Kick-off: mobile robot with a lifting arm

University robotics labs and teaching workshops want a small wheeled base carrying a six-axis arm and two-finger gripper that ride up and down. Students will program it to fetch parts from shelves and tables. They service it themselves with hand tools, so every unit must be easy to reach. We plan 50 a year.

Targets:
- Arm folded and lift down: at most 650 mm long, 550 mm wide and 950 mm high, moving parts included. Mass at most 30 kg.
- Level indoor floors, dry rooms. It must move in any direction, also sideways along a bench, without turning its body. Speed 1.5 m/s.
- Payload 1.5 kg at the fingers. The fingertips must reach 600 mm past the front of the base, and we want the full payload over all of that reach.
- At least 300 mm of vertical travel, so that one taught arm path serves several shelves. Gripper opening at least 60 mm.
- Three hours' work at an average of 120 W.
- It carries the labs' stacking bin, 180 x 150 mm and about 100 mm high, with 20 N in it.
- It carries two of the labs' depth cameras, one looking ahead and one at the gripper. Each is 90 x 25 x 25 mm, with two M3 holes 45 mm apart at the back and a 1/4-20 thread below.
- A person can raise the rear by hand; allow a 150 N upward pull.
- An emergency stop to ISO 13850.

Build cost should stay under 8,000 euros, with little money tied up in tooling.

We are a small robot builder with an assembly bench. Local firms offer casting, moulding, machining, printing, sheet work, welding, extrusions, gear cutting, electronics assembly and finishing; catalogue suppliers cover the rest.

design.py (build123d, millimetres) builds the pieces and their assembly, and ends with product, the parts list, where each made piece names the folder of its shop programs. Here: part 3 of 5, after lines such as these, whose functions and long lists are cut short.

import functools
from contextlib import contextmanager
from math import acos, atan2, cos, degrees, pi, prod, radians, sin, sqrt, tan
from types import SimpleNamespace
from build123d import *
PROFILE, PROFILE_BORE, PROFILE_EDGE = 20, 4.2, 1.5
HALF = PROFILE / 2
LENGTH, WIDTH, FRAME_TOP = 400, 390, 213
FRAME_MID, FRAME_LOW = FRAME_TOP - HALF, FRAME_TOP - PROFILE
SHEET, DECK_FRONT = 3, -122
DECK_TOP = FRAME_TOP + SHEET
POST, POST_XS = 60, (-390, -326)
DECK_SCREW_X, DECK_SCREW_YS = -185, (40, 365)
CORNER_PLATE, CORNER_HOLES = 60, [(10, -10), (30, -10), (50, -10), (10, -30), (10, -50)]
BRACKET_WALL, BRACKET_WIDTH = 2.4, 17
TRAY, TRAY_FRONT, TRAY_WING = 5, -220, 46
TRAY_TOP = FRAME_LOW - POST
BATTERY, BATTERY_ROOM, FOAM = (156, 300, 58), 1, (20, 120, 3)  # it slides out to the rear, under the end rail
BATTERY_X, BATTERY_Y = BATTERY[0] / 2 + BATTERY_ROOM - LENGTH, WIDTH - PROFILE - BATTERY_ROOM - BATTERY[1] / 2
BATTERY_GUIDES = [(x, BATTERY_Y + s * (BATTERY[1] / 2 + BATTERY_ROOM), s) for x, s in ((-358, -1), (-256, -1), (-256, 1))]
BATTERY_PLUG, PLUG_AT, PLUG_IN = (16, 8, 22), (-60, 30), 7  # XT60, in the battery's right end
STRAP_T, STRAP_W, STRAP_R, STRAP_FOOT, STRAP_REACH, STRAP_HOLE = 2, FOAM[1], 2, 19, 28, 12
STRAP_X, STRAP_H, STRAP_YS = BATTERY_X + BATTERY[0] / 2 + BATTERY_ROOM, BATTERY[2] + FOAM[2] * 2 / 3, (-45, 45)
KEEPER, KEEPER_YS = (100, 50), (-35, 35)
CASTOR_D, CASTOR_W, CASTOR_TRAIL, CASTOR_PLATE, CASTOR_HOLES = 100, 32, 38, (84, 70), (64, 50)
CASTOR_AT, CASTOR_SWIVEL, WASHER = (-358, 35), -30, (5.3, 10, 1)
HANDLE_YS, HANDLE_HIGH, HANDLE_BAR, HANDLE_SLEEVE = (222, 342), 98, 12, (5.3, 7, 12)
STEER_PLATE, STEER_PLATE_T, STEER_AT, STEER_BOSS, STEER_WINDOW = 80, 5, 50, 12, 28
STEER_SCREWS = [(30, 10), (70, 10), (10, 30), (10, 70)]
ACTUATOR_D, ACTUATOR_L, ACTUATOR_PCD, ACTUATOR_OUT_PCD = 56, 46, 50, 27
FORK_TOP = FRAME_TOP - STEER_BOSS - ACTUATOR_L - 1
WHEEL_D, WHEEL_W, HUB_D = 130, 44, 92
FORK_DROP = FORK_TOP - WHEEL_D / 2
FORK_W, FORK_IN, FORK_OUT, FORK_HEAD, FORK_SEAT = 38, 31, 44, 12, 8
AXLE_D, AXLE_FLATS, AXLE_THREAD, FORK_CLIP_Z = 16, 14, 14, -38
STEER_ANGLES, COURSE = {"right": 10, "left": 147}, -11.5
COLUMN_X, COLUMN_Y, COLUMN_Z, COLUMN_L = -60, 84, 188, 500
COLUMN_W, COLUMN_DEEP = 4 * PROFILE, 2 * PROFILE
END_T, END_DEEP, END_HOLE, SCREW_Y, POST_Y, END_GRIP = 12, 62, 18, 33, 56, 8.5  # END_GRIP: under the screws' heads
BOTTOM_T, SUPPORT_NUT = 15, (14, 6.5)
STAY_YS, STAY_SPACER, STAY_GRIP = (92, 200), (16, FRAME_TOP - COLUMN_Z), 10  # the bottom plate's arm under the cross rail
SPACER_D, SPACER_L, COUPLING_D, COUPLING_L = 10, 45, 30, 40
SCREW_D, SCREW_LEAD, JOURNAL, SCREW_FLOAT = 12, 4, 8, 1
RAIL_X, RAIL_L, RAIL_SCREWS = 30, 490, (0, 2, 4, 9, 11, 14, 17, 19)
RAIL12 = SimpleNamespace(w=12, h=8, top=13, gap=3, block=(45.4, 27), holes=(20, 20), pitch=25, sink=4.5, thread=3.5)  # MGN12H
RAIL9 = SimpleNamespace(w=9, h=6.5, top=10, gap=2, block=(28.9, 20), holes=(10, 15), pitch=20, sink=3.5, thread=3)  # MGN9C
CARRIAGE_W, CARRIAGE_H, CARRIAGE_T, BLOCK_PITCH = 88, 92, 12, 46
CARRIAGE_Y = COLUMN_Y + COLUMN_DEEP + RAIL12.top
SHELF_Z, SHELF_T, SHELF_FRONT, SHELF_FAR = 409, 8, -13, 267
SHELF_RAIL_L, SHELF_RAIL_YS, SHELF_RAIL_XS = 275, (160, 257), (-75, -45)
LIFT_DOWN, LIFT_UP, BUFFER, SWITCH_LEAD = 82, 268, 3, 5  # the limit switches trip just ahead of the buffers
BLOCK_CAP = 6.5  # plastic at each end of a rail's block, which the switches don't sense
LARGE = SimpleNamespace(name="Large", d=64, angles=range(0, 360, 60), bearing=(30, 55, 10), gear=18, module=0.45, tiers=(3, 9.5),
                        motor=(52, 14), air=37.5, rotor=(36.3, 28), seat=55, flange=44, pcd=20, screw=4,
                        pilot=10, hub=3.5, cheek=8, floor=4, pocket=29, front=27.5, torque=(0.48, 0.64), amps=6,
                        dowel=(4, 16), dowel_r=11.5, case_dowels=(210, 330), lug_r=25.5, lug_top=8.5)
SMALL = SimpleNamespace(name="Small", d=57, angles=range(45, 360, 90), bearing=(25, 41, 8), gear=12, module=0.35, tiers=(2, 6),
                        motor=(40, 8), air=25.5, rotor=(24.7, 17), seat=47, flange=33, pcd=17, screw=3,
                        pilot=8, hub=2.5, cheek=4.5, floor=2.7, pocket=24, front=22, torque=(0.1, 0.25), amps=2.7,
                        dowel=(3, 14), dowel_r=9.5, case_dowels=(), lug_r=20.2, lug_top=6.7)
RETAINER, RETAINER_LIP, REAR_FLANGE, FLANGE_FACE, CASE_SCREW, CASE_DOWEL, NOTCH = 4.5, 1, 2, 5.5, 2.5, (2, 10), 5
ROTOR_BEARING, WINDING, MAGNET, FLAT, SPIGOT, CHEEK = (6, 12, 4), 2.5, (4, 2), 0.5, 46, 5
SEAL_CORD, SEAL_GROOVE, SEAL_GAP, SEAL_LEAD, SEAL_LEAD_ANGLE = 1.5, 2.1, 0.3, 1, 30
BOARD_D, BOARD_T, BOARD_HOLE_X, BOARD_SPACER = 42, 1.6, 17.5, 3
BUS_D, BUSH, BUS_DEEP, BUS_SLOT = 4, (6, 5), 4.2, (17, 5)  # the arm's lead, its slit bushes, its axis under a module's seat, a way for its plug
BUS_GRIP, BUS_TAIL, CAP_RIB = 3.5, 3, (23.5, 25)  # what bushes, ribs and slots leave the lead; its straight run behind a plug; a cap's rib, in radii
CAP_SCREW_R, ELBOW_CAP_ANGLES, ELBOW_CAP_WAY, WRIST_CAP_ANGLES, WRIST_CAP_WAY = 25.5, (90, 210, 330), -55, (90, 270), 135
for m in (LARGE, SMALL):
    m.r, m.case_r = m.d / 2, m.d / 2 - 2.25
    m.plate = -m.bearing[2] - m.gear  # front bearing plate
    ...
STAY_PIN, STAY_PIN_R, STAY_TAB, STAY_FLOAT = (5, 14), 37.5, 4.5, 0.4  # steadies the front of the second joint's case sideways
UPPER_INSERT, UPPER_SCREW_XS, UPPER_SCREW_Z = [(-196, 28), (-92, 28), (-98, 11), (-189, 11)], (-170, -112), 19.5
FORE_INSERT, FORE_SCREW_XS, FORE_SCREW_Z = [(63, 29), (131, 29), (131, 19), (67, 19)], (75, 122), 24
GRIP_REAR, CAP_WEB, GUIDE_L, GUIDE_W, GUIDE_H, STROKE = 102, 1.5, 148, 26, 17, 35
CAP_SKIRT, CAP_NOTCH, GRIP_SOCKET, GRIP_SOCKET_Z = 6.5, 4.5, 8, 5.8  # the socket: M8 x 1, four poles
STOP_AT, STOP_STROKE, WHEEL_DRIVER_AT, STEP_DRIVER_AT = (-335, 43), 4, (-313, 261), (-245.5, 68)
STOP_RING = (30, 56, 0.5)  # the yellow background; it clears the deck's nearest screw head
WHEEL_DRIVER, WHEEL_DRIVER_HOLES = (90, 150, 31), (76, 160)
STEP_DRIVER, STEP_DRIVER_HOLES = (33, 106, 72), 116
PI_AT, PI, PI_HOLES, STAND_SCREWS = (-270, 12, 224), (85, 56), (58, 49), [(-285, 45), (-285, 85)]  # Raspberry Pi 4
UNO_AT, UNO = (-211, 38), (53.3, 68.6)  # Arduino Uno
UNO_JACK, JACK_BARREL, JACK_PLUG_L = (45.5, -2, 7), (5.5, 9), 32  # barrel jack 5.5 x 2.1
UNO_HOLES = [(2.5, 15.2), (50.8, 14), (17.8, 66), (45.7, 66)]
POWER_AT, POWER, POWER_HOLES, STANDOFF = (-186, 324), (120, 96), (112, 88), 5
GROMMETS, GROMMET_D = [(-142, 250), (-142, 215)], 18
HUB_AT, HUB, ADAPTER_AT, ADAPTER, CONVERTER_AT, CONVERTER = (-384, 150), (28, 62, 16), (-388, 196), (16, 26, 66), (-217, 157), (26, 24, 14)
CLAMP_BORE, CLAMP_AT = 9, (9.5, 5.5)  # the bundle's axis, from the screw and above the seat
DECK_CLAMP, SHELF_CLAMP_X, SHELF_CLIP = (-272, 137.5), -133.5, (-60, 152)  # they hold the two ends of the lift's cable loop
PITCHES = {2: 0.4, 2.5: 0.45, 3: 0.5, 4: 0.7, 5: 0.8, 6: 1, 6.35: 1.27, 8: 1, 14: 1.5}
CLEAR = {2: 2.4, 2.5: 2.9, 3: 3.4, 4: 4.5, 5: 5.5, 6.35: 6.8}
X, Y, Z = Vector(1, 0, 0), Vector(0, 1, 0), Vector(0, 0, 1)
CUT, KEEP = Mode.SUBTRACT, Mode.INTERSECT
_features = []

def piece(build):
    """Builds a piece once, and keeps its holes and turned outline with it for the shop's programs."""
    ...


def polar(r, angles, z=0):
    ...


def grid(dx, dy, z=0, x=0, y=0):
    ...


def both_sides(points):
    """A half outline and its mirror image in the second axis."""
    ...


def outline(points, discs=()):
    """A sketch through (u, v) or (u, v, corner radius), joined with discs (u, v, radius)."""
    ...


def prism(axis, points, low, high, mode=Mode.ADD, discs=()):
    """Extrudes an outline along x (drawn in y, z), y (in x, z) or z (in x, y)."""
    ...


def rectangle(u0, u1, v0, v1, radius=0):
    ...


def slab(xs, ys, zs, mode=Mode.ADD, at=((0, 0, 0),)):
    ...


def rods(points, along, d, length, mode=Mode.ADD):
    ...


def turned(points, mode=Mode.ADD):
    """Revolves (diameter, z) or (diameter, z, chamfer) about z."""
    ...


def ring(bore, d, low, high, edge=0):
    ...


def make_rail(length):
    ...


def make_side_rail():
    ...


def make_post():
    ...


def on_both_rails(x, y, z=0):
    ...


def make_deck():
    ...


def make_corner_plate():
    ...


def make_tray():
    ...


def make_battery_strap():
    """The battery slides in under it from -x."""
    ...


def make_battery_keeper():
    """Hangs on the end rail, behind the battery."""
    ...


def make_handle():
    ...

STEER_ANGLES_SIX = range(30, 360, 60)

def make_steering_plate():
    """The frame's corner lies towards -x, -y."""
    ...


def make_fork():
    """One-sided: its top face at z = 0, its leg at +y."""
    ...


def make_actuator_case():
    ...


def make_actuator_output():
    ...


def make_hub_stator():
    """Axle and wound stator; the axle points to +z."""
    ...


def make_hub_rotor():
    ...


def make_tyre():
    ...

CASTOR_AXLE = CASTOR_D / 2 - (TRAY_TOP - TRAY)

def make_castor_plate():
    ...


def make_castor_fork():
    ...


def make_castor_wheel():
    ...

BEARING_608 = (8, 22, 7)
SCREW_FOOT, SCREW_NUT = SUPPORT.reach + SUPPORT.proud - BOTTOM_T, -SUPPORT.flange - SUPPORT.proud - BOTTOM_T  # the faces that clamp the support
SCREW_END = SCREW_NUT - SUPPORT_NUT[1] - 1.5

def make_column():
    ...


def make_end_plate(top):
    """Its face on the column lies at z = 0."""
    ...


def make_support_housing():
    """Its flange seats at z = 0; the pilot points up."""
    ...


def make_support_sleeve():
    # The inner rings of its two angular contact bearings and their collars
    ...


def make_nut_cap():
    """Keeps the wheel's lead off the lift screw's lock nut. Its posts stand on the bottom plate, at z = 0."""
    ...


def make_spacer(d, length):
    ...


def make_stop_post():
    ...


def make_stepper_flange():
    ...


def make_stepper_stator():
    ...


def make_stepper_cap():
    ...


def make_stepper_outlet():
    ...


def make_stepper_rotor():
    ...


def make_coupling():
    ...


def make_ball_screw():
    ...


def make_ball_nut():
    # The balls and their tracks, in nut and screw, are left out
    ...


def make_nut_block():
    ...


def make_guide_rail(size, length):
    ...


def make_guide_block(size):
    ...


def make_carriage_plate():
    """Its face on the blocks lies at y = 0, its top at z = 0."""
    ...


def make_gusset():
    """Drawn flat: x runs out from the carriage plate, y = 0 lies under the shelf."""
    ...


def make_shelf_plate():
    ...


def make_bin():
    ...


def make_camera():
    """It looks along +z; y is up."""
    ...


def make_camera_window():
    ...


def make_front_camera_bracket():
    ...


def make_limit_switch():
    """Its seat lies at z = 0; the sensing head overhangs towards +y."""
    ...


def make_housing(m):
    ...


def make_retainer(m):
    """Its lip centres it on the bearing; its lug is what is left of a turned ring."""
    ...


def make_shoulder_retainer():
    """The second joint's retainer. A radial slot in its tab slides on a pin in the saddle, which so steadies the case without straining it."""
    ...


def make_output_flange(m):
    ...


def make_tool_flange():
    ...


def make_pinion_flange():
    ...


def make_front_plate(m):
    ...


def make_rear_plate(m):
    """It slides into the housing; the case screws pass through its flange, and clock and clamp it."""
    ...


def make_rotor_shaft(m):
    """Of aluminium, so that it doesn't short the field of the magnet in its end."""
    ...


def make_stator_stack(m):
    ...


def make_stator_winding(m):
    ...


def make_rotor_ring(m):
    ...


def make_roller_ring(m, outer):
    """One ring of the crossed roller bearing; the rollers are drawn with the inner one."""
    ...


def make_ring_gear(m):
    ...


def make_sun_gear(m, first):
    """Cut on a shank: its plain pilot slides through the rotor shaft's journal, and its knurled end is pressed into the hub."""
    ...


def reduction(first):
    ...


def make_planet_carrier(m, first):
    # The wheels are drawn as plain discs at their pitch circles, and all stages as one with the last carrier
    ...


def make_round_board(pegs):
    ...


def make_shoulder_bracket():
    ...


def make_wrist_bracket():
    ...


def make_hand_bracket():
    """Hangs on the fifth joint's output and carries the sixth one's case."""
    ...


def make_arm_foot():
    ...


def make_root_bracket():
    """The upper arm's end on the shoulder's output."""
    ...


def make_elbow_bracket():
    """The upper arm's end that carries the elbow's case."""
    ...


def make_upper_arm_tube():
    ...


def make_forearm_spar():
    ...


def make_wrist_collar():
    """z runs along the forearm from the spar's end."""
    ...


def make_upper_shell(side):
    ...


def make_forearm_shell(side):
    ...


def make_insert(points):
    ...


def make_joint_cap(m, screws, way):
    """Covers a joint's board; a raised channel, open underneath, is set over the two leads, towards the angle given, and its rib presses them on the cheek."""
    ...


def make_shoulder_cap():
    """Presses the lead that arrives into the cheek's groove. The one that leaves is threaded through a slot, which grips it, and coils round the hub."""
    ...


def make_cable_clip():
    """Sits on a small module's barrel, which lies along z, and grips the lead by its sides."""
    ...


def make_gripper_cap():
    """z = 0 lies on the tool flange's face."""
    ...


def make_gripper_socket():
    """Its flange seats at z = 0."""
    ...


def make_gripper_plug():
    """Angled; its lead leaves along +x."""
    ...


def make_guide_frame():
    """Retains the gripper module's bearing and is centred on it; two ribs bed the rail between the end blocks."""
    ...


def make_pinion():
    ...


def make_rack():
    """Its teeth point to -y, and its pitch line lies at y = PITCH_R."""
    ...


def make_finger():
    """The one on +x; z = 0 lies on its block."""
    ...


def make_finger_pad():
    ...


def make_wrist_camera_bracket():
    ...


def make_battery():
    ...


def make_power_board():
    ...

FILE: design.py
@piece
def make_wheel_driver():
    with BuildPart() as part:
        x, y, h = WHEEL_DRIVER[0] / 2, WHEEL_DRIVER[1] / 2, WHEEL_DRIVER[2]
        prism("y", [(-x, 0), (x, 0), (x, h, 2), (-x, h, 2)], -y, y)
        prism("z", rectangle(-x, x, -y - 10, y + 10, 3), 0, 2)
        slab((8, 32), (-y, 4 - y), (12, 20), CUT, at=[(0, 0, 0), (0, 2 * y - 4, 0)])  # encoder and Hall sockets
        slab((-0.5, 0.5), (-y, y), (h - 0.5, h), CUT, at=[(s * (x - 7), 0, 0) for s in (-1, 1)])  # seams of the cover
        for s in (-1, 1):  # the end plates' screws
            rods([(u, s * y, z) for u in (4 - x, x - 4) for z in (8, h - 5)], Y * s, 5, 1.5)
        for u, v, _ in grid(*WHEEL_DRIVER_HOLES):  # open slots
            rods([(u, v)], Z, CLEAR[3], 2, CUT)
            slab((u - CLEAR[3] / 2, u + CLEAR[3] / 2), (v, 2 * v), (0, 2), CUT)
    return part.part


@piece
def make_terminal_plug(poles):
    """Screw terminal plug, 5 mm pitch, along y; it stands on z = 0."""
    with BuildPart() as part:
        prism("y", [(-6, 0), (6, 0), (6, 9), (2, 13), (-6, 13)], -poles * 2.5, poles * 2.5)
        ys = [(k - (poles - 1) / 2) * 5 for k in range(poles)]
        rods([(-2, y, 13) for y in ys], -Z, 3.4, 3, CUT)
        rods([(6, y, 5) for y in ys], -X, 3.4, 2, CUT)
    return part.part


@piece
def make_stepper_driver():
    with BuildPart() as part:
        x, y, h = STEP_DRIVER[0] / 2, STEP_DRIVER[1] / 2, STEP_DRIVER[2]
        prism("z", rectangle(-x, x, -y, y, 2), 0, h)
        slab((-x, x), (-y - 9, y + 9), (0, 2))
        slab((-x, 8 - x), (0, 4), (2, h), CUT, at=[(0, 8 * k - 2, 0) for k in range(-5, 6)])  # cooling fins
        slab((0, 10), (-10, 13), (h - 3, h), CUT)  # a well for the eight setting switches
        slab((3, 6), (-0.7, 0.7), (h - 3, h - 0.5), at=[(0, 2.5 * k - 7, 0) for k in range(8)])
        rods([(x - 6, v, h) for v in (-46, -50)], Z, 3, 1)  # lamps
        rods([(0, s * STEP_DRIVER_HOLES / 2) for s in (-1, 1)], Z, CLEAR[3], 2, CUT)
    return part.part


PI_SCREWS = grid(*PI_HOLES, 0, PI[0] - 3.5 - PI_HOLES[0] / 2, PI[1] / 2)


@piece
def make_computer():
    with BuildPart() as part:
        prism("z", rectangle(0, PI[0], 0, PI[1], 3), 0, BOARD_T)
        slab((27, 78), (PI[1] - 6, PI[1] - 1), (BOARD_T, 10))
        slab((48, 63), (25, 40), (BOARD_T, 4))
        rods(PI_SCREWS, Z, 2.7, BOARD_T, CUT)
    return part.part


@piece
def make_computer_sockets():
    with BuildPart() as part:
        usb, upper = [(0, y, 0) for y in (22.5, 40.5)], [(x, 0, 0) for x in (41, 55, 69)]
        slab((-2, 19), (2, 18), (BOARD_T, 15))
        slab((-2, 12), (4, 16), (4, 12), CUT)  # network
        slab((-2, 15), (0, 13), (BOARD_T, 17), at=usb)
        slab((-2, 7), (0.5, 12.5), (0, 5), CUT, at=[(0, y, z) for _, y, _ in usb for z in (3, 11)])
        slab((0, 8), (-1, 7), (BOARD_T, 5), at=upper)
        slab((0.6, 7.4), (-1, 4), (BOARD_T + 0.6, 4.4), CUT, at=upper)  # two displays and the supply
        slab((-2, 19), (2, 53.5), (BOARD_T, BOARD_T + 0.5))
        slab((19, 77), (7, 9), (BOARD_T, BOARD_T + 0.5))
    return part.part


@piece
def make_computer_stand():
    with BuildPart() as part:
        x, y, z = PI_AT[0], PI_AT[1], PI_AT[2] - DECK_TOP
        slab((x + 4, x + 7), (y + 16, y + PI[0] + 2), (0, z + PI[1]))
        prism("z", rectangle(x - 21, x + 4, y + 16, y + PI[0] + 2), 0, 3)
        bosses = [(x, y + u, z + PI[1] - v) for u, v, _ in PI_SCREWS]
        rods(bosses, X, 6, 4)
        rods(bosses, X, 1.7, 7, CUT)
        rods(STAND_SCREWS, Z, CLEAR[3], 3, CUT)
    return part.part


@piece
def make_controller():
    with BuildPart() as part:
        prism("z", rectangle(0, UNO[0], 0, UNO[1], 1), 0, BOARD_T)
        slab((32, 42), (28, 62), (BOARD_T, 6))
        slab((1.2, 3.8), (19, 65), (BOARD_T, 10))
        slab((49.5, 52), (27, 62), (BOARD_T, 10))
        slab((41, 50), (-2, 10.5), (BOARD_T, 12.5))
        rods([UNO_JACK], Y, *JACK_BARREL, CUT)
        rods([(44, y, BOARD_T) for y in (19.5, 26)], Z, 6, 5.5)
        prism("z", rectangle(24.5, 29, 13, 24, 2), BOARD_T, 5)  # crystal
        slab((32.5, 39), (4, 8), (BOARD_T, 3.3))  # regulator
        slab((2, 8), (3, 9), (BOARD_T, 4.5))  # reset button
        rods([(5, 6, 4.5)], Z, 3, 1)
        rods(UNO_HOLES, Z, 3.2, BOARD_T, CUT)
    return part.part


@piece
def make_block(x, y, z, radius):
    """Plain case of a small unit, standing on z = 0."""
    with BuildPart() as part:
        prism("z", rectangle(-x / 2, x / 2, -y / 2, y / 2, radius), 0, z)
    return part.part


@piece
def make_usb_plug():
    with BuildPart() as part:
        loft([Plane.XZ.offset(y) * outline(rectangle(-w, w, -h, h, 2)) for y, w, h in ((0, 7.5, 6), (20, 7.5, 6), (27, 4.5, 4.5), (36, 3.2, 3.2))], ruled=True)
        slab((-4.01, 4.01), (0, 9), (-3.61, 3.61))
    return part.part


@piece
def make_jack_plug():
    """Its barrel points to -z."""
    with BuildPart() as part:
        (d, deep), grip = JACK_BARREL, 20
        turned([(0, -deep), (d + 0.02, -deep, 0.4), (d + 0.02, 0), (10, 0, 0.5), (10, grip, 1), (7.5, grip), (5, JACK_PLUG_L), (0, JACK_PLUG_L)])
        for z in range(grip + 1, JACK_PLUG_L - 1, 3):  # ribs of its bend relief
            turned([(4.5, z), (10, z), (10, z + 1), (4.5, z + 1)], CUT)
    return part.part


@piece
def make_usb_socket():
    with BuildPart() as part:
        slab((-6, 6), (0, 16), (-5.5, 5.5))
        slab((-4, 4), (0, 9.5), (-3.6, 3.6), CUT)
    return part.part


@piece
def make_lever_connector(poles):
    with BuildPart() as part:
        w = poles * 2.5 + 1.5
        prism("x", both_sides([(19, 0, 2), (19, 9, 3), (12, 14.5, 6)]), -w, w)
        for s in (-1, 1):
            slab((-1.8, 1.8), (s * 3, s * 20), (9, 15), CUT, at=[((k - (poles - 1) / 2) * 5, 0, 0) for k in range(poles)])
    return part.part


@piece
def make_connector_lever():
    with BuildPart() as part:
        prism("x", [(3, 9), (19, 9), (18, 12, 2), (12, 15, 4), (3, 15)], -1.8, 1.8)
    return part.part


@piece
def make_stop_switch():
    with BuildPart() as part:
        turned([(0, 4), (20.1, 4), (20.1, 11), (29.5, 11, 1.5), (29.5, 0), (22, 0), (22, -22), (0, -22)])
    return part.part


@piece
def make_stop_nut():
    with BuildPart() as part:
        ring(22, 29, -SHEET - 6, -SHEET, 0.5)
    return part.part


@piece
def make_stop_head():
    with BuildPart() as part:
        revolve(Plane.XZ * outline([(0, 4 + STOP_STROKE), (10, 4 + STOP_STROKE), (10, 24), (20, 26), (20, 35, 3), (10, 38.5, 20), (0, 39)]), Axis.Z)
        rods(polar(20.5, range(0, 360, 15), 25), Z, 2.4, 11, CUT)
    return part.part


@piece
def make_grommet():
    with BuildPart() as part:
        turned([(14, -2), (GROMMET_D - 1, -2), (GROMMET_D + 1.6, 0), (GROMMET_D, 0), (GROMMET_D, SHEET), (23, SHEET), (23, SHEET + 2, 0.8), (14, SHEET + 2)])
    return part.part


@piece
def make_cable_clamp():
    """Its screw lies on z; the bundle runs along y."""
    with BuildPart() as part:
        x, z = CLAMP_AT
        prism("y", rectangle(-4.5, x, 0, 2), -5, 5, discs=[(x, z, z)])
        rods([(x, -5, z)], Y, CLAMP_BORE, 10, CUT)
        rods([(0, 0)], Z, CLEAR[3], 2, CUT)
    return part.part


@piece
def make_lead_clip(lead):
    """Its foot lies at y = 0; the lead runs along x."""
    with BuildPart() as part:
        r = lead / 2 + 1.25
        prism("x", [(0, -r), (2 * r, -r, 2), (2 * r, r, 2), (0, r)], -5, 5)
        rods([(-5, r, 0)], X, lead + 0.1, 10, CUT)
        slab((-5, 5), (r, 2 * r), (-0.8, 0.8), CUT)
    return part.part


# ---------------------------------------------------------------- standard parts
HEADS = {"ISO4762": {2: (3.8, 2, 1.5), 2.5: (4.5, 2.5, 2), 3: (5.5, 3, 2.5), 4: (7, 4, 3), 5: (8.5, 5, 4)},
         "ISO7380": {3: (5.7, 1.65, 2), 4: (7.6, 2.2, 2.5), 5: (9.5, 2.75, 3)}, "ISO10642": {3: (6.72, 1.86, 2)}}  # head, height, key


@piece
def make_screw(standard, d, length):
    with BuildPart() as part:
        head, high, key = HEADS[standard][d]
        crown = [(head, high, 0.1 * high)] if standard == "ISO4762" else [(head, 0.15 * high), (0.88 * head, 0.45 * high), (0.7 * head, 0.75 * high), (0.42 * head, high)]
        top = 0 if standard == "ISO10642" else high
        turned([(0, -length), (d, -length, 0.12 * d), (d, top - high), (head, 0), *(crown if top else []), (0, top)])
        with BuildSketch(Plane.XY.offset(top)):
            RegularPolygon(key / 2, 6, major_radius=False)
        extrude(amount=-0.55 * high, mode=CUT)
    return part.part


@piece
def make_dowel(d, length):
    # Ground to m6, and drawn at its nominal size
    with BuildPart() as part:
        ring(0, d, 0, length, 0.1 * d)
    return part.part


@piece
def make_tapping_screw():
    with BuildPart() as part:
        turned([(0, -6.5), (0.4, -6.5), (2.2, -4.75), (2.2, 0), (4.2, 0), (4.2, 1), (2.8, 1.8), (0, 1.8)])
    return part.part


@piece
def make_tripod_screw():
    with BuildPart() as part:
        turned([(0, -9.5), (6.35, -9.5, 0.6), (6.35, -3), (12.35, 0), (0, 0)])
    return part.part


@piece
def make_nut(d, flats, high):
    with BuildPart() as part:
        with BuildSketch():
            RegularPolygon(flats / 2, 6, major_radius=False)
            Circle(d / 2, mode=CUT)
        extrude(amount=high)
        corner, edge = 1.16 * flats, 0.06 * flats
        turned([(0, 0), (flats, 0), (corner, edge), (corner, high - edge), (flats, high), (0, high)], KEEP)
    return part.part


@piece
def make_slot_nut(d):
    """The profile's face lies at z = 0, its slot along x."""
    with BuildPart() as part:
        prism("x", both_sides([(2.95, -1), (2.95, -1.8), (5, -1.8), (5, -3.4), (3.4, -5)]), -5, 5)
        rods([(0, 0, -1)], -Z, d, 4, CUT)
        _features.append(dict(kind="tapped", at=Vector(0, 0, -1), along=-Z, d=d, depth=4))
    return part.part


@piece
def make_angle_bracket():
    with BuildPart() as part:
        y, t = BRACKET_WIDTH / 2, BRACKET_WALL
        prism("y", [(0, 0), (PROFILE, 0), (PROFILE, t), (t, PROFILE), (0, PROFILE)], -y, y)
        slab((t, PROFILE), (2 - y, y - 2), (t, PROFILE), CUT)
        rods([(HALF, 0, 0)], Z, CLEAR[5], t, CUT)
        rods([(0, 0, HALF)], X, CLEAR[5], t, CUT)
    return part.part


@piece
def make_tube(bore, d, length):
    with BuildPart() as part:
        ring(bore, d, 0, length)
    return part.part


@piece
def make_ball_ring(size, outer):
    with BuildPart() as part:
        bore, d, width = size
        mid = bore + 0.32 * (d - bore)
        if outer:
            turned([(mid + 0.4, 0.3), (d - 0.3 * (d - bore), 0.3), (d - 0.3 * (d - bore), 0), (d, 0, 0.15), (d, width, 0.15), (d - 0.3 * (d - bore), width),
                    (d - 0.3 * (d - bore), width - 0.3), (mid + 0.4, width - 0.3)])
        else:
            turned([(bore, 0, 0.15), (mid, 0), (mid, width), (bore, width, 0.15)])
    return part.part


@piece
def make_o_ring(m):
    with BuildPart() as part:
        Torus((m.flange - SEAL_GROOVE + SEAL_CORD) / 2, SEAL_CORD / 2)
    return part.part


# ---------------------------------------------------------------- parts list
SHAPES, PIECES = {}, {}
ALU, HARD_ALU, SHEET_ALU, EXTRUDED = "aluminium 6061-T6", "aluminium 7075-T6", "aluminium 5052-H32", "aluminium 6063-T6"
GEAR_STEEL = "case-hardening steel 16MnCr5"
BLACK, BRIGHT, BLACK_PLASTIC, SILVER_PAINT = "#1b1b1d anodised aluminium", "aluminium", "#1d1d1f plastic", "#a3a7ab paint"


def made(name, shape, material, finish):
    SHAPES[name] = shape
    PIECES[name] = {"folder": name.lower().replace(" ", "_"), "material": material, "finish": finish}


def thread(d, start, end, male=False, pitch=None):
    return {"male": male, "d": d, "pitch": pitch or PITCHES[d], "from": list(start), "to": list(end)}


def bought(name, shape, sold_as, material=None, finish=None, grams=None, threads=()):
    SHAPES[name] = shape
    threads = [*threads, *(thread(f["d"], f["at"], f["at"] + f["along"] * f["depth"]) for f in shape.features if f["kind"] == "tapped")]
    entry = {"bought": sold_as, "material": material, "finish": finish, "grams": grams, "threads": threads}
    PIECES[name] = {key: value for key, value in entry.items() if value}


def list_made_pieces():
    made("Side rail", make_side_rail(), EXTRUDED, BLACK)
    made("End rail", make_rail(WIDTH - 2 * PROFILE), EXTRUDED, BLACK)
    made("Cross rail", make_rail(WIDTH), EXTRUDED, BLACK)
    made("Shelf rail", make_rail(SHELF_RAIL_L), EXTRUDED, BLACK)
    made("Post", make_post(), EXTRUDED, BLACK)
    made("Column", make_column(), EXTRUDED, BLACK)
    made("Deck", make_deck(), SHEET_ALU, BLACK)
    made("Corner plate", make_corner_plate(), SHEET_ALU, BLACK)
    made("Battery tray", make_tray(), SHEET_ALU, BLACK)
    made("Battery strap", make_battery_strap(), SHEET_ALU, BLACK)
    made("Battery keeper", make_battery_keeper(), SHEET_ALU, BLACK)
    made("Handle", make_handle(), "PA12", BLACK_PLASTIC)
    made("Steering plate", make_steering_plate(), ALU, BRIGHT)
    made("Wheel fork", make_fork(), ALU, BRIGHT)
    made("Top plate", make_end_plate(True), ALU, BLACK)
    made("Bottom plate", make_end_plate(False), ALU, BLACK)
    made("Motor spacer", make_spacer(SPACER_D, SPACER_L), ALU, BRIGHT)
    made("Stay spacer", make_spacer(*STAY_SPACER), ALU, BRIGHT)
    made("Stop post", make_stop_post(), ALU, BLACK)
    made("Nut cap", make_nut_cap(), "PA12", BLACK_PLASTIC)
    made("Nut block", make_nut_block(), ALU, BLACK)
    made("Carriage plate", make_carriage_plate(), ALU, BLACK)
    made("Gusset", make_gusset(), ALU, BLACK)
    made("Shelf plate", make_shelf_plate(), ALU, BLACK)
    made("Front camera bracket", make_front_camera_bracket(), "PA12", BLACK_PLASTIC)
    made("Computer stand", make_computer_stand(), "PA12", BLACK_PLASTIC)
    made("Power board", make_power_board(), "FR4", "green")
    made("Joint board", make_round_board(False), "FR4", "green")
    made("Arm controller board", make_round_board(True), "FR4", "green")
    for m in (LARGE, SMALL):
        made(f"{m.name} housing", make_housing(m), ALU, BLACK)
        made(f"{m.name} retainer", make_retainer(m), ALU, BLACK)
        made(f"{m.name} output flange", make_output_flange(m), HARD_ALU, BRIGHT)
        made(f"{m.name} front plate", make_front_plate(m), ALU, BRIGHT)
        made(f"{m.name} rear plate", make_rear_plate(m), ALU, BLACK)
        made(f"{m.name} rotor shaft", make_rotor_shaft(m), HARD_ALU, BRIGHT)
    made("Shoulder retainer", make_shoulder_retainer(), ALU, BLACK)
    made("Arm foot", make_arm_foot(), ALU, BLACK)
    made("Shoulder bracket", make_shoulder_bracket(), HARD_ALU, BLACK)
    made("Root bracket", make_root_bracket(), HARD_ALU, BLACK)
    made("Upper arm tube", make_upper_arm_tube(), EXTRUDED, BRIGHT)
    made("Elbow bracket", make_elbow_bracket(), HARD_ALU, BLACK)
    made("Forearm spar", make_forearm_spar(), HARD_ALU, BLACK)
    made("Wrist collar", make_wrist_collar(), ALU, BRIGHT)
    made("Wrist bracket", make_wrist_bracket(), ALU, BLACK)
    made("Hand bracket", make_hand_bracket(), ALU, BLACK)
    made("Tool flange", make_tool_flange(), HARD_ALU, BRIGHT)
    for name, side in (("right", -1), ("left", 1)):
        made(f"Upper arm shell {name}", make_upper_shell(side), "PA12", SILVER_PAINT)
        made(f"Forearm shell {name}", make_forearm_shell(side), "PA12", SILVER_PAINT)
    made("Upper arm insert", make_insert(UPPER_INSERT), "acrylic", "#2a2a2c plastic")
    made("Forearm insert", make_insert(FORE_INSERT), "acrylic", "#2a2a2c plastic")
    made("Shoulder cap", make_shoulder_cap(), "PA12", BLACK_PLASTIC)
    made("Elbow cap", make_joint_cap(LARGE, ELBOW_CAP_ANGLES, ELBOW_CAP_WAY), "PA12", BLACK_PLASTIC)
    made("Wrist cap", make_joint_cap(SMALL, WRIST_CAP_ANGLES, WRIST_CAP_WAY), "PA12", BLACK_PLASTIC)
    made("Cable clip", make_cable_clip(), "PA12", BLACK_PLASTIC)
    made("Gripper cap", make_gripper_cap(), ALU, BLACK)
    made("Guide frame", make_guide_frame(), ALU, BLACK)
    made("Pinion flange", make_pinion_flange(), HARD_ALU, BRIGHT)
    made("Pinion", make_pinion(), GEAR_STEEL, "steel")
    made("Rack", make_rack(), GEAR_STEEL, "blackened steel")
    made("Finger", make_finger(), "PA12", BLACK_PLASTIC)
    made("Finger pad", make_finger_pad(), "rubber NBR", "black rubber")
    made("Wrist camera bracket", make_wrist_camera_bracket(), ALU, BLACK)

def list_bought_pieces():
    steel, bearing = "steel", "bearing steel"
    for d in (3, 5):
        bought(f"Slot nut M{d}", make_slot_nut(d), f"sliding T-slot nut for profile 20, slot 6, M{d}", steel, "zinc steel", 2)
    bought("Angle bracket", make_angle_bracket(), "die-cast corner bracket 20 x 20 for profile 20", "aluminium", BLACK, 5)
    unit = "steering actuator 56 x 46, 24 V, brushless, planetary 10:1, absolute encoder, CAN, 3 N m"
    bought("Steering actuator case", make_actuator_case(), unit, "aluminium", BLACK, 245)
    bought("Steering actuator output", make_actuator_output(), unit, steel, steel, 55)
    unit = "hub motor 5 inch, 24 V 150 W, 3 N m, single axle, Hall sensors and encoder, with solid tyre"
    bought("Hub motor stator", make_hub_stator(), unit, steel, steel, 820, [thread(AXLE_THREAD, (0, 0, FORK_OUT - 1), (0, 0, FORK_OUT + 10), male=True)])
    bought("Hub motor rotor", make_hub_rotor(), unit, "aluminium", "#202022 paint", 560)
    bought("Tyre", make_tyre(), unit, "rubber", "#242424 rubber", 290)
    bought("Axle nut", make_nut(AXLE_THREAD, 21, 7), "thin nut M14 x 1.5, with thread lock", steel, "zinc steel", 13, [thread(AXLE_THREAD, (0, 0, 0), (0, 0, 7))])
    unit = "swivel castor, top plate 84 x 70, 100 x 32 polyurethane, 100 kg"
    bought("Castor plate", make_castor_plate(), unit, steel, "blackened steel", 150)
    bought("Castor fork", make_castor_fork(), unit, steel, "blackened steel", 210)
    bought("Castor wheel", make_castor_wheel(), unit, "polyurethane", "#f2820a plastic", 170)
    unit = "NEMA stepper motor 23, 57 x 113, shaft 8, 3 N m, 4.2 A"
    bought("Stepper flange", make_stepper_flange(), unit, "aluminium", BRIGHT, 70)
    bought("Stepper stator", make_stepper_stator(), unit, steel, "#1c1c1c paint", 1000)
    bought("Stepper cap", make_stepper_cap(), unit, "aluminium", BRIGHT, 65)
    bought("Stepper outlet", make_stepper_outlet(), unit, "PA6", BLACK_PLASTIC, 1)
    bought("Stepper rotor", make_stepper_rotor(), unit, steel, steel, 460)
    bought("Coupling", make_coupling(), "clamp jaw coupling 30 x 40, bores 8 and 8", "aluminium", BRIGHT, 62)
    unit = f"ball screw and nut 12 x 4, thread {COLUMN_L - SCREW_FLOAT - SCREW_FOOT:g} long, compact flange, ends machined"
    threads = [thread(SCREW_D, (0, 0, 1), (0, 0, COLUMN_L - SCREW_FLOAT - 1), True, SCREW_LEAD), thread(JOURNAL, (0, 0, SCREW_NUT + 2), (0, 0, SCREW_END), male=True)]
    bought("Ball screw", make_ball_screw(), unit, bearing, "bright steel", 420, threads)
    bought("Ball nut", make_ball_nut(), unit, bearing, "grey steel", 95, [thread(SCREW_D, (0, 0, -8), (0, 0, 27), False, SCREW_LEAD)])
    unit = "profile rail and carriage miniature 12, long, 490 long, 3.72 kN"
    bought("Lift rail", make_guide_rail(RAIL12, RAIL_L), unit, bearing, "ground steel", 318)
    bought("Lift rail block", make_guide_block(RAIL12), unit, bearing, "ground steel", 54)
    unit = "profile rail and carriage miniature 9, standard, 148 long, 1.86 kN"
    bought("Gripper rail", make_guide_rail(RAIL9, GUIDE_L), unit, bearing, "ground steel", 56)
    bought("Gripper rail block", make_guide_block(RAIL9), unit, bearing, "ground steel", 16)
    unit = "fixed support unit FK8 for a ball screw, two angular contact bearings 8 x 22, 4.4 kN"
    bought("Screw support", make_support_housing(), unit, steel, "blackened steel", 110)
    bought("Screw support inner rings", make_support_sleeve(), unit, bearing, "ground steel", 20)
    bought("Screw lock nut", make_nut(JOURNAL, *SUPPORT_NUT), "bearing lock nut M8 x 1, with thread lock", steel, "blackened steel", 6, [thread(JOURNAL, (0, 0, 0), (0, 0, SUPPORT_NUT[1]))])
    for ring_name, outer, grams in (("outer", True, 1.1), ("inner", False, 0.6)):
        bought(f"Screw bearing {ring_name} ring", make_ball_ring(BEARING_608, outer), "BEARING 608")
        bought(f"Rotor bearing {ring_name} ring", make_ball_ring(ROTOR_BEARING, outer), "ball bearing MR126ZZ, 6 x 12 x 4", bearing, "ground steel", grams)
    bought("Buffer", make_block(10, 10, BUFFER, 4.99), "self-adhesive rubber buffer 10 x 3", "rubber", "black rubber", 0.3)
    bought("Limit switch", make_limit_switch(), "inductive home and limit switch, NPN, 6-36 V, 2.5 mm", "PBT", BLACK_PLASTIC, 12)
    bought("Bin", make_bin(), "stacking bin 180 x 150 x 100", "PP", "#7d8488 plastic", 230)
    unit = "depth camera 90 x 25 x 25, USB-C, 5 V 3.5 W"
    bought("Camera", make_camera(), unit, "aluminium", "#cfd2d6 paint", 68)
    bought("Camera window", make_camera_window(), unit, "glass", "#17181c plastic", 4)
    bought("Tripod screw", make_tripod_screw(), "countersunk screw 1/4-20 x 3/8", steel, steel, 2.5, [thread(6.35, (0, 0, -3), (0, 0, -9.5), male=True)])
    for m, grams in ((LARGE, (93, 11, 46, 70, 50, 70, 1, 165)), (SMALL, (40, 7.7, 16, 29, 21, 18, 0.6, 68))):
        unit = f"frameless torque motor {m.motor[0]} x {m.motor[1]}, bore {m.rotor[1]}, {m.torque[0]} N m, {m.amps} A, wound for 24 V"
        bought(f"{m.name} stator", make_stator_stack(m), unit, "laminated silicon steel, with the copper in its slots", steel, grams[0])
        bought(f"{m.name} stator winding", make_stator_winding(m), unit, "copper, potted", "copper", grams[1])
        bought(f"{m.name} rotor", make_rotor_ring(m), unit, "steel ring with neodymium magnets", "nickel", grams[2])
        unit = "crossed roller bearing {} x {} x {}, split outer ring".format(*m.bearing)
        bought(f"{m.name} bearing outer ring", make_roller_ring(m, True), unit, bearing, "ground steel", grams[3])
        bought(f"{m.name} bearing inner ring", make_roller_ring(m, False), unit, bearing, "ground steel", grams[4])
        for name, first in [(m.name, 0)] + [("Gripper", 1)] * (m is SMALL):
            unit = f"planetary reducer set {m.bearing[1]}, {reduction(first)} to 1, module {m.module}, case-hardened, sun with piloted, knurled shank"
            bought(f"{name} ring gear", make_ring_gear(m), unit, steel, "grey steel", grams[5])
            bought(f"{name} sun gear", make_sun_gear(m, first), unit, steel, "blackened steel", grams[6] + 2 * first)
            bought(f"{name} planet carrier", make_planet_carrier(m, first), unit, steel, steel, grams[7] - 18 * first)
        bought(f"{m.name} seal", make_o_ring(m), f"O-ring {m.flange - SEAL_GROOVE:g} x {SEAL_CORD}, NBR 70", "rubber NBR", "black rubber", 0.3)
    for size in (LARGE.dowel, SMALL.dowel, CASE_DOWEL, STAY_PIN):
        bought(f"Dowel {size[0]}", make_dowel(*size), "ISO2338 {}x{}".format(*size))
    bought("Washer", make_tube(*WASHER), "ISO7089 M5")
    bought("Handle sleeve", make_tube(*HANDLE_SLEEVE), "compression limiter 7 x 5.3 x 12", "aluminium", BRIGHT, 0.5)
    bought("Battery pad", make_block(*FOAM, 1), "self-adhesive foam pad 120 x 20 x 3", "foam", "black foam", 1)
    bought("Cable clamp", make_cable_clamp(), "nylon cable clamp for a bundle of 9, screw M3", "PA6", BLACK_PLASTIC, 0.6)
    for name, lead in (("Lead clip", 3.5), ("Wheel lead clip", 4.5)):
        bought(name, make_lead_clip(lead), f"self-adhesive nylon clip for a lead of {lead}", "PA6", "#b4b6b5 plastic", 0.3)
    bought("Encoder magnet", make_tube(0, *MAGNET), "encoder magnet 4 x 2, diametric", "neodymium", "nickel", 0.2)
    bought("Thermal pad", make_block(12, 7, BOARD_SPACER, 0.5), "thermal gap pad 12 x 7 x 3, 6 W/mK, self-adhesive", "silicone", "grey rubber", 0.7)
    bought("Board spacer", make_tube(2.2, 4, BOARD_SPACER), "nylon spacer 4 x 2.2 x 3", "PA6", "white plastic", 0.03)
    bought("Deck spacer", make_tube(3.2, 5, STANDOFF), "nylon spacer 5 x 3.2 x 5", "PA6", "white plastic", 0.07)
    bought("Tapping screw", make_tapping_screw(), "TAPPING 2.2x6.5")
    bought("Battery", make_battery(), "LiFePO4 battery 25.6 V 20 Ah with switch, charging socket, protection board and thermistor", "ABS", BLACK_PLASTIC, 4600)
    bought("Battery plug", make_block(*BATTERY_PLUG, 0.5), "XT60 plug, 30 A", "PA6", "#e0b62a plastic", 4)
    for name, shape, unit, material, finish, grams, plugs in (
            ("Wheel driver", make_wheel_driver(), "two-channel hub motor driver 24 V 15 A, CAN, lockable limits", "aluminium", "#b5592a paint", 430, (6, 10)),
            ("Stepper driver", make_stepper_driver(), "stepper driver 20-50 V 5.6 A", "aluminium", "#1a1a1a paint", 280, (6,)),
            ("CAN adapter", make_block(*ADAPTER, 2), "USB to CAN adapter, 2 channels, 5 V", "ABS", BLACK_PLASTIC, 35, (4,))):
        bought(name, shape, f"{unit}, with terminal plugs", material, finish, grams)
        for poles in plugs:
            bought(f"{name} plug {poles} way", make_terminal_plug(poles), f"{unit}, with terminal plugs", "PA6", "#4fae78 plastic", 1.6 * poles)
    unit = "single-board computer 85 x 56, 5 V 3 A"
    bought("Computer", make_computer(), unit, "FR4", "#1d5a33 plastic", 28)
    bought("Computer sockets", make_computer_sockets(), unit, steel, "nickel", 18)
    unit = "microcontroller board 69 x 53, USB, 5 V"
    bought("Lift controller", make_controller(), unit, "FR4", "#14518a plastic", 21)
    bought("Lift controller socket", make_usb_socket(), unit, steel, "nickel", 4)
    bought("USB plug", make_usb_plug(), "USB-B plug of a moulded lead", "PVC", "#2f6fc2 plastic", 8)
    bought("Jack plug", make_jack_plug(), "barrel plug 5.5 x 2.1 of a moulded lead", "PVC", BLACK_PLASTIC, 4)
    bought("USB hub", make_block(*HUB, 4), "USB 3 hub, 4 ports, with a supply input, 5 V", "ABS", "#4a4a4d plastic", 45)
    bought("Converter", make_block(*CONVERTER, 1.5), "step-down converter 24 V to 5 V 5 A and 9 V 0.5 A, potted", "aluminium", BRIGHT, 30)
    unit = "lever splicing connector, 32 A"
    for poles in (2, 4):
        bought(f"Lever connector {poles} way", make_lever_connector(poles), unit, "PA6", "#b4b6b5 plastic", 3.5 * poles)
    for colour, finish in (("Orange", "#e8702a"), ("Yellow", "#e6cf45"), ("Blue", "#3f8fd6"), ("Brown", "#5a3330")):
        bought(f"{colour} lever", make_connector_lever(), unit, "PA6", f"{finish} plastic", 0.3)
    unit = "latching mushroom stop switch with clip-on contact block, head 40, panel hole 22, 24 V 6 A"
    bought("Stop switch", make_stop_switch(), unit, "PA6", BLACK_PLASTIC, 18, [thread(22, (0, 0, 0), (0, 0, -22), True, 1.5)])
    bought("Stop contact block", make_block(20, 38, 25, 1), unit, "PA6", BLACK_PLASTIC, 22)
    bought("Stop background", make_tube(*STOP_RING), "self-adhesive yellow ring 56 x 30 x 0.5", "PVC", "#f5c800 plastic", 1.2)
    bought("Stop button", make_stop_head(), unit, "PA6", "#d0182e plastic", 12)
    bought("Stop switch nut", make_stop_nut(), unit, "PA6", BLACK_PLASTIC, 2, [thread(22, (0, 0, -SHEET), (0, 0, -SHEET - 6), False, 1.5)])
    bought("Cable bush", make_tube(BUS_GRIP, *BUSH), "slit silicone cable bush 6 x 3.5 x 5, grips a lead of 4", "silicone", "black rubber", 0.1)
    bought("Gripper socket", make_gripper_socket(), "panel socket M8 x 1, 4 poles, 4 A, with flying leads", "brass", "nickel", 4,
           [thread(GRIP_SOCKET, (0, 0, 0), (0, 0, -5), male=True), thread(GRIP_SOCKET, (0, 0, 2), (0, 0, 7), male=True)])
    bought("Gripper plug", make_gripper_plug(), "angled plug M8 x 1 of a moulded lead, 4 poles, 4 A", "TPU", BLACK_PLASTIC, 3, [thread(GRIP_SOCKET, (0, 0, 2.5), (0, 0, 7))])
    bought("Grommet", make_grommet(), "rubber grommet for a hole of 18, bore 14", "rubber", "black rubber", 1.5)


# ---------------------------------------------------------------- putting it together
PLACES, BODIES, JOINS, JOINTS, COUPLES, DRIVES, STOPS, BOARDS = {}, {"frame": []}, [], [], [], [], [], {}
_steps = [[]]


def spot(frame, *point):
    return (frame * Pos(*point)).position


def heading(frame, way):
    return spot(frame, *way) - frame.position


def facing(point, normal, x=None):
    return Plane(Vector(point), x_dir=x, z_dir=normal).location


def copy(name, place, body="frame"):
    PLACES.setdefault(name, []).append(place)
    label = f"{name}-{len(PLACES[name])}"
    BODIES.setdefault(body, []).append(label)
    return label


def step(labels, way=Z, travel=40, **more):
    _steps[-1].append({"put": list(labels), **({"from": list(way), "travel": travel} if _steps[-1] else {}), **more})


@contextmanager
def group(name, way=Z, travel=40):
    """What is fitted inside is built aside, and then goes in as one."""
    _steps.append([])
    yield
    steps = _steps.pop()
    _steps[-1].append({"group": name, "steps": steps})
    step([f"@{name}"], way, travel)


def fit(name, place, body="frame", way=Z, travel=40, **joins):
    """One copy, which comes from the given side of its own frame; glue=, press= and so on name what it is joined to."""
    label = copy(name, place, body)
    step([label], heading(place, way), travel)
    JOINS.extend([label, other, how] for how, other in joins.items())
    return label


def fit_unit(parts, way=Z, travel=40):
    """The parts of one bought unit, (name, place, body)."""
    labels = [copy(*part) for part in parts]
    step(labels, way, travel)
    return labels


def screws(size, frame, points, normal, body="frame", bright=False, travel=None, sidestep=None, **more):
    """Screws ("cap M3x8" or "button M5x10") whose heads lie on the points, facing the normal; all are set with medium thread lock."""
    kind, d, length = size.replace("M", "").replace("x", " ").split()
    standard = {"cap": "ISO4762", "button": "ISO7380", "countersunk": "ISO10642"}[kind]
    name = (f"Bright {size}" if bright else size[0].upper() + size[1:]) + " screw, thread lock"
    if name not in PIECES:
        bought(name, make_screw(standard, float(d), float(length)), f"{standard} M{d}x{length}", finish="stainless steel" if bright else "blackened steel")
    labels, way = [copy(name, frame * facing(p, normal), body) for p in points], heading(frame, normal)
    if sidestep:  # under something that overhangs
        _steps[-1].append({"put": labels, "path": [list(way * (float(length) + 1)), list(sidestep), list(way * 150)]})
    else:
        step(labels, way, travel or float(length) + 6, **more)


def slot_nuts(nuts, along, length, body="frame", d=5):
    """Slides nuts, (point on the face, normal), in from a profile's end."""
    for point, normal in sorted(nuts, key=lambda nut: Vector(nut[0]).dot(along)):
        step([copy(f"Slot nut M{d}", facing(point, normal, along), body)], along, length)


def rail(name, start, along, length, nuts, body="frame", way=Z, travel=40, small=()):
    with group(f"{name} {len(PLACES.get(name, [])) + 1}".lower(), way, travel):
        label = fit(name, facing(start, along, Z.cross(along) if along != Z else X), body)
        slot_nuts(nuts, along, length, body)
        slot_nuts(small, along, length, body, d=3)
    return label


def joint(name, kind, on, moves, frame, axis=Z, **more):
    JOINTS.append({"name": name, "type": kind, "on": on, "moves": moves, "at": list(frame.position), "axis": list(heading(frame, axis)), **more})


def ball_bearing(name, place, fixed, moving, way, travel=20):
    return fit_unit([(f"{name} outer ring", place, fixed), (f"{name} inner ring", place, moving)], way, travel)


WORLD = Location()
SIDES = {"right": (HALF, -Y), "left": (WIDTH - HALF, Y)}
COLUMN_SLOT_YS = (COLUMN_Y + HALF, COLUMN_Y + HALF + PROFILE)
CROSS_X = COLUMN_X - COLUMN_W / 2 - HALF


def angle_bracket(corner, out, up=Z, travel=None):
    place = facing(corner, up, out)
    fit("Angle bracket", place, travel=25)
    screws("button M5x8", place, [(HALF, 0, BRACKET_WALL)], Z, bright=True, travel=travel)
    screws("button M5x8", place, [(BRACKET_WALL, 0, HALF)], X, bright=True, travel=travel)


def wheel_module(side):
    y = STEER_AT if side == "right" else WIDTH - STEER_AT
    plate = Pos(-STEER_AT, y, FRAME_TOP) * Rot(0, 0, 90 if side == "right" else 180)
    fit("Steering plate", plate)
    screws("button M5x10", plate, [(u - STEER_AT, v - STEER_AT, STEER_PLATE_T) for u, v in STEER_SCREWS], Z)
    case, fork = plate * Pos(0, 0, -STEER_BOSS), Pos(-STEER_AT, y, FORK_TOP) * Rot(0, 0, STEER_ANGLES[side])
    axle = fork * Pos(0, 0, -FORK_DROP) * Rot(-90, 0, 0)
    steering, wheel = f"{side} steering", f"{side} wheel"
    with group(f"{side} wheel module", -Z, 70):
        actuator = fit_unit([("Steering actuator case", case, "frame"), ("Steering actuator output", fork * Pos(0, 0, ACTUATOR_L + 1), steering)])
        label = fit("Wheel fork", fork, steering, -Z, 20)
        fit("Wheel lead clip", fork * Pos(0, FORK_OUT, FORK_CLIP_Z) * Rot(0, 90, 0), steering, Y, 10, glue=label)  # keeps the lead off the tyre
        screws("cap M3x12", fork, polar(ACTUATOR_OUT_PCD / 2, range(0, 360, 60), -FORK_SEAT), -Z, steering)
        motor = fit_unit([("Hub motor stator", axle, steering), ("Hub motor rotor", axle, wheel), ("Tyre", axle, wheel)], heading(axle, -Z), 90)
        fit("Axle nut", axle * Pos(0, 0, FORK_OUT), steering, travel=15)
    screws("button M3x22", plate, polar(ACTUATOR_PCD / 2, STEER_ANGLES_SIX, STEER_PLATE_T), Z, bright=True)
    straight = -STEER_ANGLES[side] + (0 if side == "right" else 180)
    joint(steering, "hinge", "frame", steering, fork, range=[straight - 90, straight + 90])
    joint(wheel, "hinge", steering, wheel, axle, Z if side == "right" else -Z)
    DRIVES.append({"joint": steering, "by": actuator, "rated": 3, "peak": 7, "speed": 360, "brake": False})
    DRIVES.append({"joint": wheel, "by": motor[:2], "rated": 3, "peak": 9, "speed": round(degrees(3000 / (WHEEL_D / 2))), "brake": False})


def build_frame():
    top, plate_ys = FRAME_TOP, [v for u, v in STEER_SCREWS if u == HALF]
    front = [*plate_ys, *(WIDTH - y for y in plate_ys), *COLUMN_SLOT_YS]
    rail("End rail", (-HALF, PROFILE, FRAME_MID), Y, WIDTH, [((-HALF, y, top), Z) for y in front])
    for y, out in SIDES.values():
        nuts = [((x, y, top), Z) for x in (*(-v for v in plate_ys), CROSS_X + PROFILE, DECK_SCREW_X)]
        nuts += [((u - LENGTH, y + out.Y * HALF, FRAME_MID), out) for u, v in CORNER_HOLES if v == -HALF]
        nuts += [((PROFILE + HALF - LENGTH, y - out.Y * HALF, FRAME_MID), -out)]
        rail("Side rail", (-LENGTH, y, FRAME_MID), X, LENGTH, nuts, way=out)
    for side in SIDES:
        wheel_module(side)
    nuts = [((HALF - LENGTH, y, top), Z) for y in (*DECK_SCREW_YS, *HANDLE_YS)] + [(p, X) for p in on_both_rails(PROFILE - LENGTH, PROFILE + HALF, FRAME_MID)]
    nuts += [((-LENGTH, BATTERY_Y + y, FRAME_MID), -X) for y in KEEPER_YS]
    end = rail("End rail", (HALF - LENGTH, PROFILE, FRAME_MID), Y, WIDTH, nuts)
    fit("Battery pad", Pos(HALF - LENGTH, BATTERY_Y, FRAME_LOW - FOAM[2]), way=-Z, travel=10, glue=end)  # the battery squeezes it by a third
    for y, out in SIDES.values():
        angle_bracket((PROFILE - LENGTH, y - out.Y * HALF, FRAME_MID), X, -out, 30)
    deck = fit("Deck", Pos(0, 0, top))
    screws("button M5x8", WORLD, [*on_both_rails(DECK_SCREW_X, HALF, DECK_TOP), *((HALF - LENGTH, y, DECK_TOP) for y in DECK_SCREW_YS)], Z)
    fit("Handle", Pos(HALF - LENGTH, sum(HANDLE_YS) / 2, DECK_TOP))
    step([copy("Handle sleeve", Pos(HALF - LENGTH, y, DECK_TOP)) for y in HANDLE_YS], Z, 13)
    screws("button M5x20", WORLD, [(HALF - LENGTH, y, DECK_TOP + HANDLE_SLEEVE[2]) for y in HANDLE_YS], Z, travel=21)
    for y, out in SIDES.values():
        face = y + out.Y * HALF
        holes = [(u - LENGTH, face, top + v) for u, v in CORNER_HOLES]
        rail("Post", (POST_XS[0], y, TRAY_TOP), Z, POST, [(p, out) for p in holes if p[2] < FRAME_LOW], way=-Z)
        rail("Post", (POST_XS[1], y, TRAY_TOP), Z, POST, [], way=-Z)
        plate = copy("Corner plate", facing((-LENGTH, face + SHEET * (out.Y > 0), top), -Y, X))
        step([plate], out, 20)
        screws("button M5x8", Pos(out * SHEET), holes, out)
        screws("button M5x35", WORLD, [(POST_XS[1], y, DECK_TOP)], Z)
    return deck


BATTERY_SEAT = Pos(BATTERY_X, BATTERY_Y, TRAY_TOP)
BATTERY_OUTLET = BATTERY_SEAT * facing((PLUG_AT[0], PLUG_IN - BATTERY[1] / 2, PLUG_AT[1]), -Y, X)


def build_tail():
    with group("battery tray", -Z, 90):
        fit("Battery tray", Pos(0, 0, TRAY_TOP - TRAY))
        with group("battery strap", Z, 80):
            seat = Pos(STRAP_X, BATTERY_Y, TRAY_TOP)
            strap = fit("Battery strap", seat)
            fit("Battery pad", seat * Pos(FOAM[0] / 2 - STRAP_REACH, 0, STRAP_H - FOAM[2]), way=-Z, travel=80, glue=strap)
        screws("button M5x8", seat, [(STRAP_HOLE, y, STRAP_T) for y in STRAP_YS], Z)
        for x, y, s in BATTERY_GUIDES:
            guide = facing((x, y, TRAY_TOP), Z, Y * s)
            fit("Angle bracket", guide, travel=25)
            screws("button M5x6", guide, [(HALF, 0, BRACKET_WALL)], Z)
    for side, y, swivel in (("right", CASTOR_AT[1], CASTOR_SWIVEL), ("left", WIDTH - CASTOR_AT[1], CASTOR_SWIVEL)):
        plate = Pos(CASTOR_AT[0], y, TRAY_TOP - TRAY)
        fork = plate * Rot(0, 0, swivel)
        axle = fork * Pos(-CASTOR_TRAIL, 0, CASTOR_AXLE) * Rot(-90, 0, 0)
        fit_unit([("Castor plate", plate, "frame"), ("Castor fork", fork, f"{side} castor"), ("Castor wheel", axle, f"{side} castor wheel")], -Z, 20)
        holes = grid(*CASTOR_HOLES, -3)
        outer = [p for p in holes if (p[1] < 0) == (side == "right")]
        screws("button M5x20", plate, outer, -Z, travel=21.5)
        inner = [p for p in holes if p not in outer]  # washers keep these screws' tips under the battery's seat
        step([copy("Washer", plate * facing(p, -Z)) for p in inner], -Z, 10)
        screws("button M5x8", plate * Pos(0, 0, -WASHER[2]), inner, -Z)
        joint(f"{side} castor", "hinge", "frame", f"{side} castor", fork)
        joint(f"{side} castor wheel", "hinge", f"{side} castor", f"{side} castor wheel", axle)
    battery = fit("Battery", BATTERY_SEAT, way=-X, travel=BATTERY[0] + 10)
    keeper = facing((-LENGTH, BATTERY_Y, FRAME_MID), -X, -Y)
    fit("Battery keeper", keeper, travel=15)
    screws("button M5x8", keeper, [(y, 0, SHEET) for y in KEEPER_YS], Z)
    fit("Battery plug", BATTERY_OUTLET, travel=PLUG_IN + 2, press=battery)  # its contacts' springs grip it


def lever_connector(poles, place, base, colours=()):
    labels = [copy(f"Lever connector {poles} way", place)]
    for k, colour in enumerate(colours):
        labels += [copy(f"{colour} lever", place * Pos((k - (poles - 1) / 2) * 5, 0, 0) * Rot(0, 0, turn)) for turn in (0, 180)]
    step(labels, heading(place, Z), 20)
    JOINS.append([labels[0], base, "glue"])  # foam tape


COLUMN = Pos(COLUMN_X, COLUMN_Y, COLUMN_Z)
MOTOR = COLUMN * Pos(0, SCREW_Y, COLUMN_L + END_T + SPACER_L)
CARRIAGE = Pos(COLUMN_X, CARRIAGE_Y, SHELF_Z)
SWITCH_ZS = (SHELF_Z - CARRIAGE_H - LIFT_DOWN + SWITCH_LEAD + BLOCK_CAP, SHELF_Z + LIFT_UP - SWITCH_LEAD - BLOCK_CAP)  # they sense the blocks' steel
SPLICE_Z = 618
SHELF_CLAMP = facing((SHELF_CLAMP_X, SHELF_RAIL_YS[0] - HALF, SHELF_Z - HALF), -Y, X)
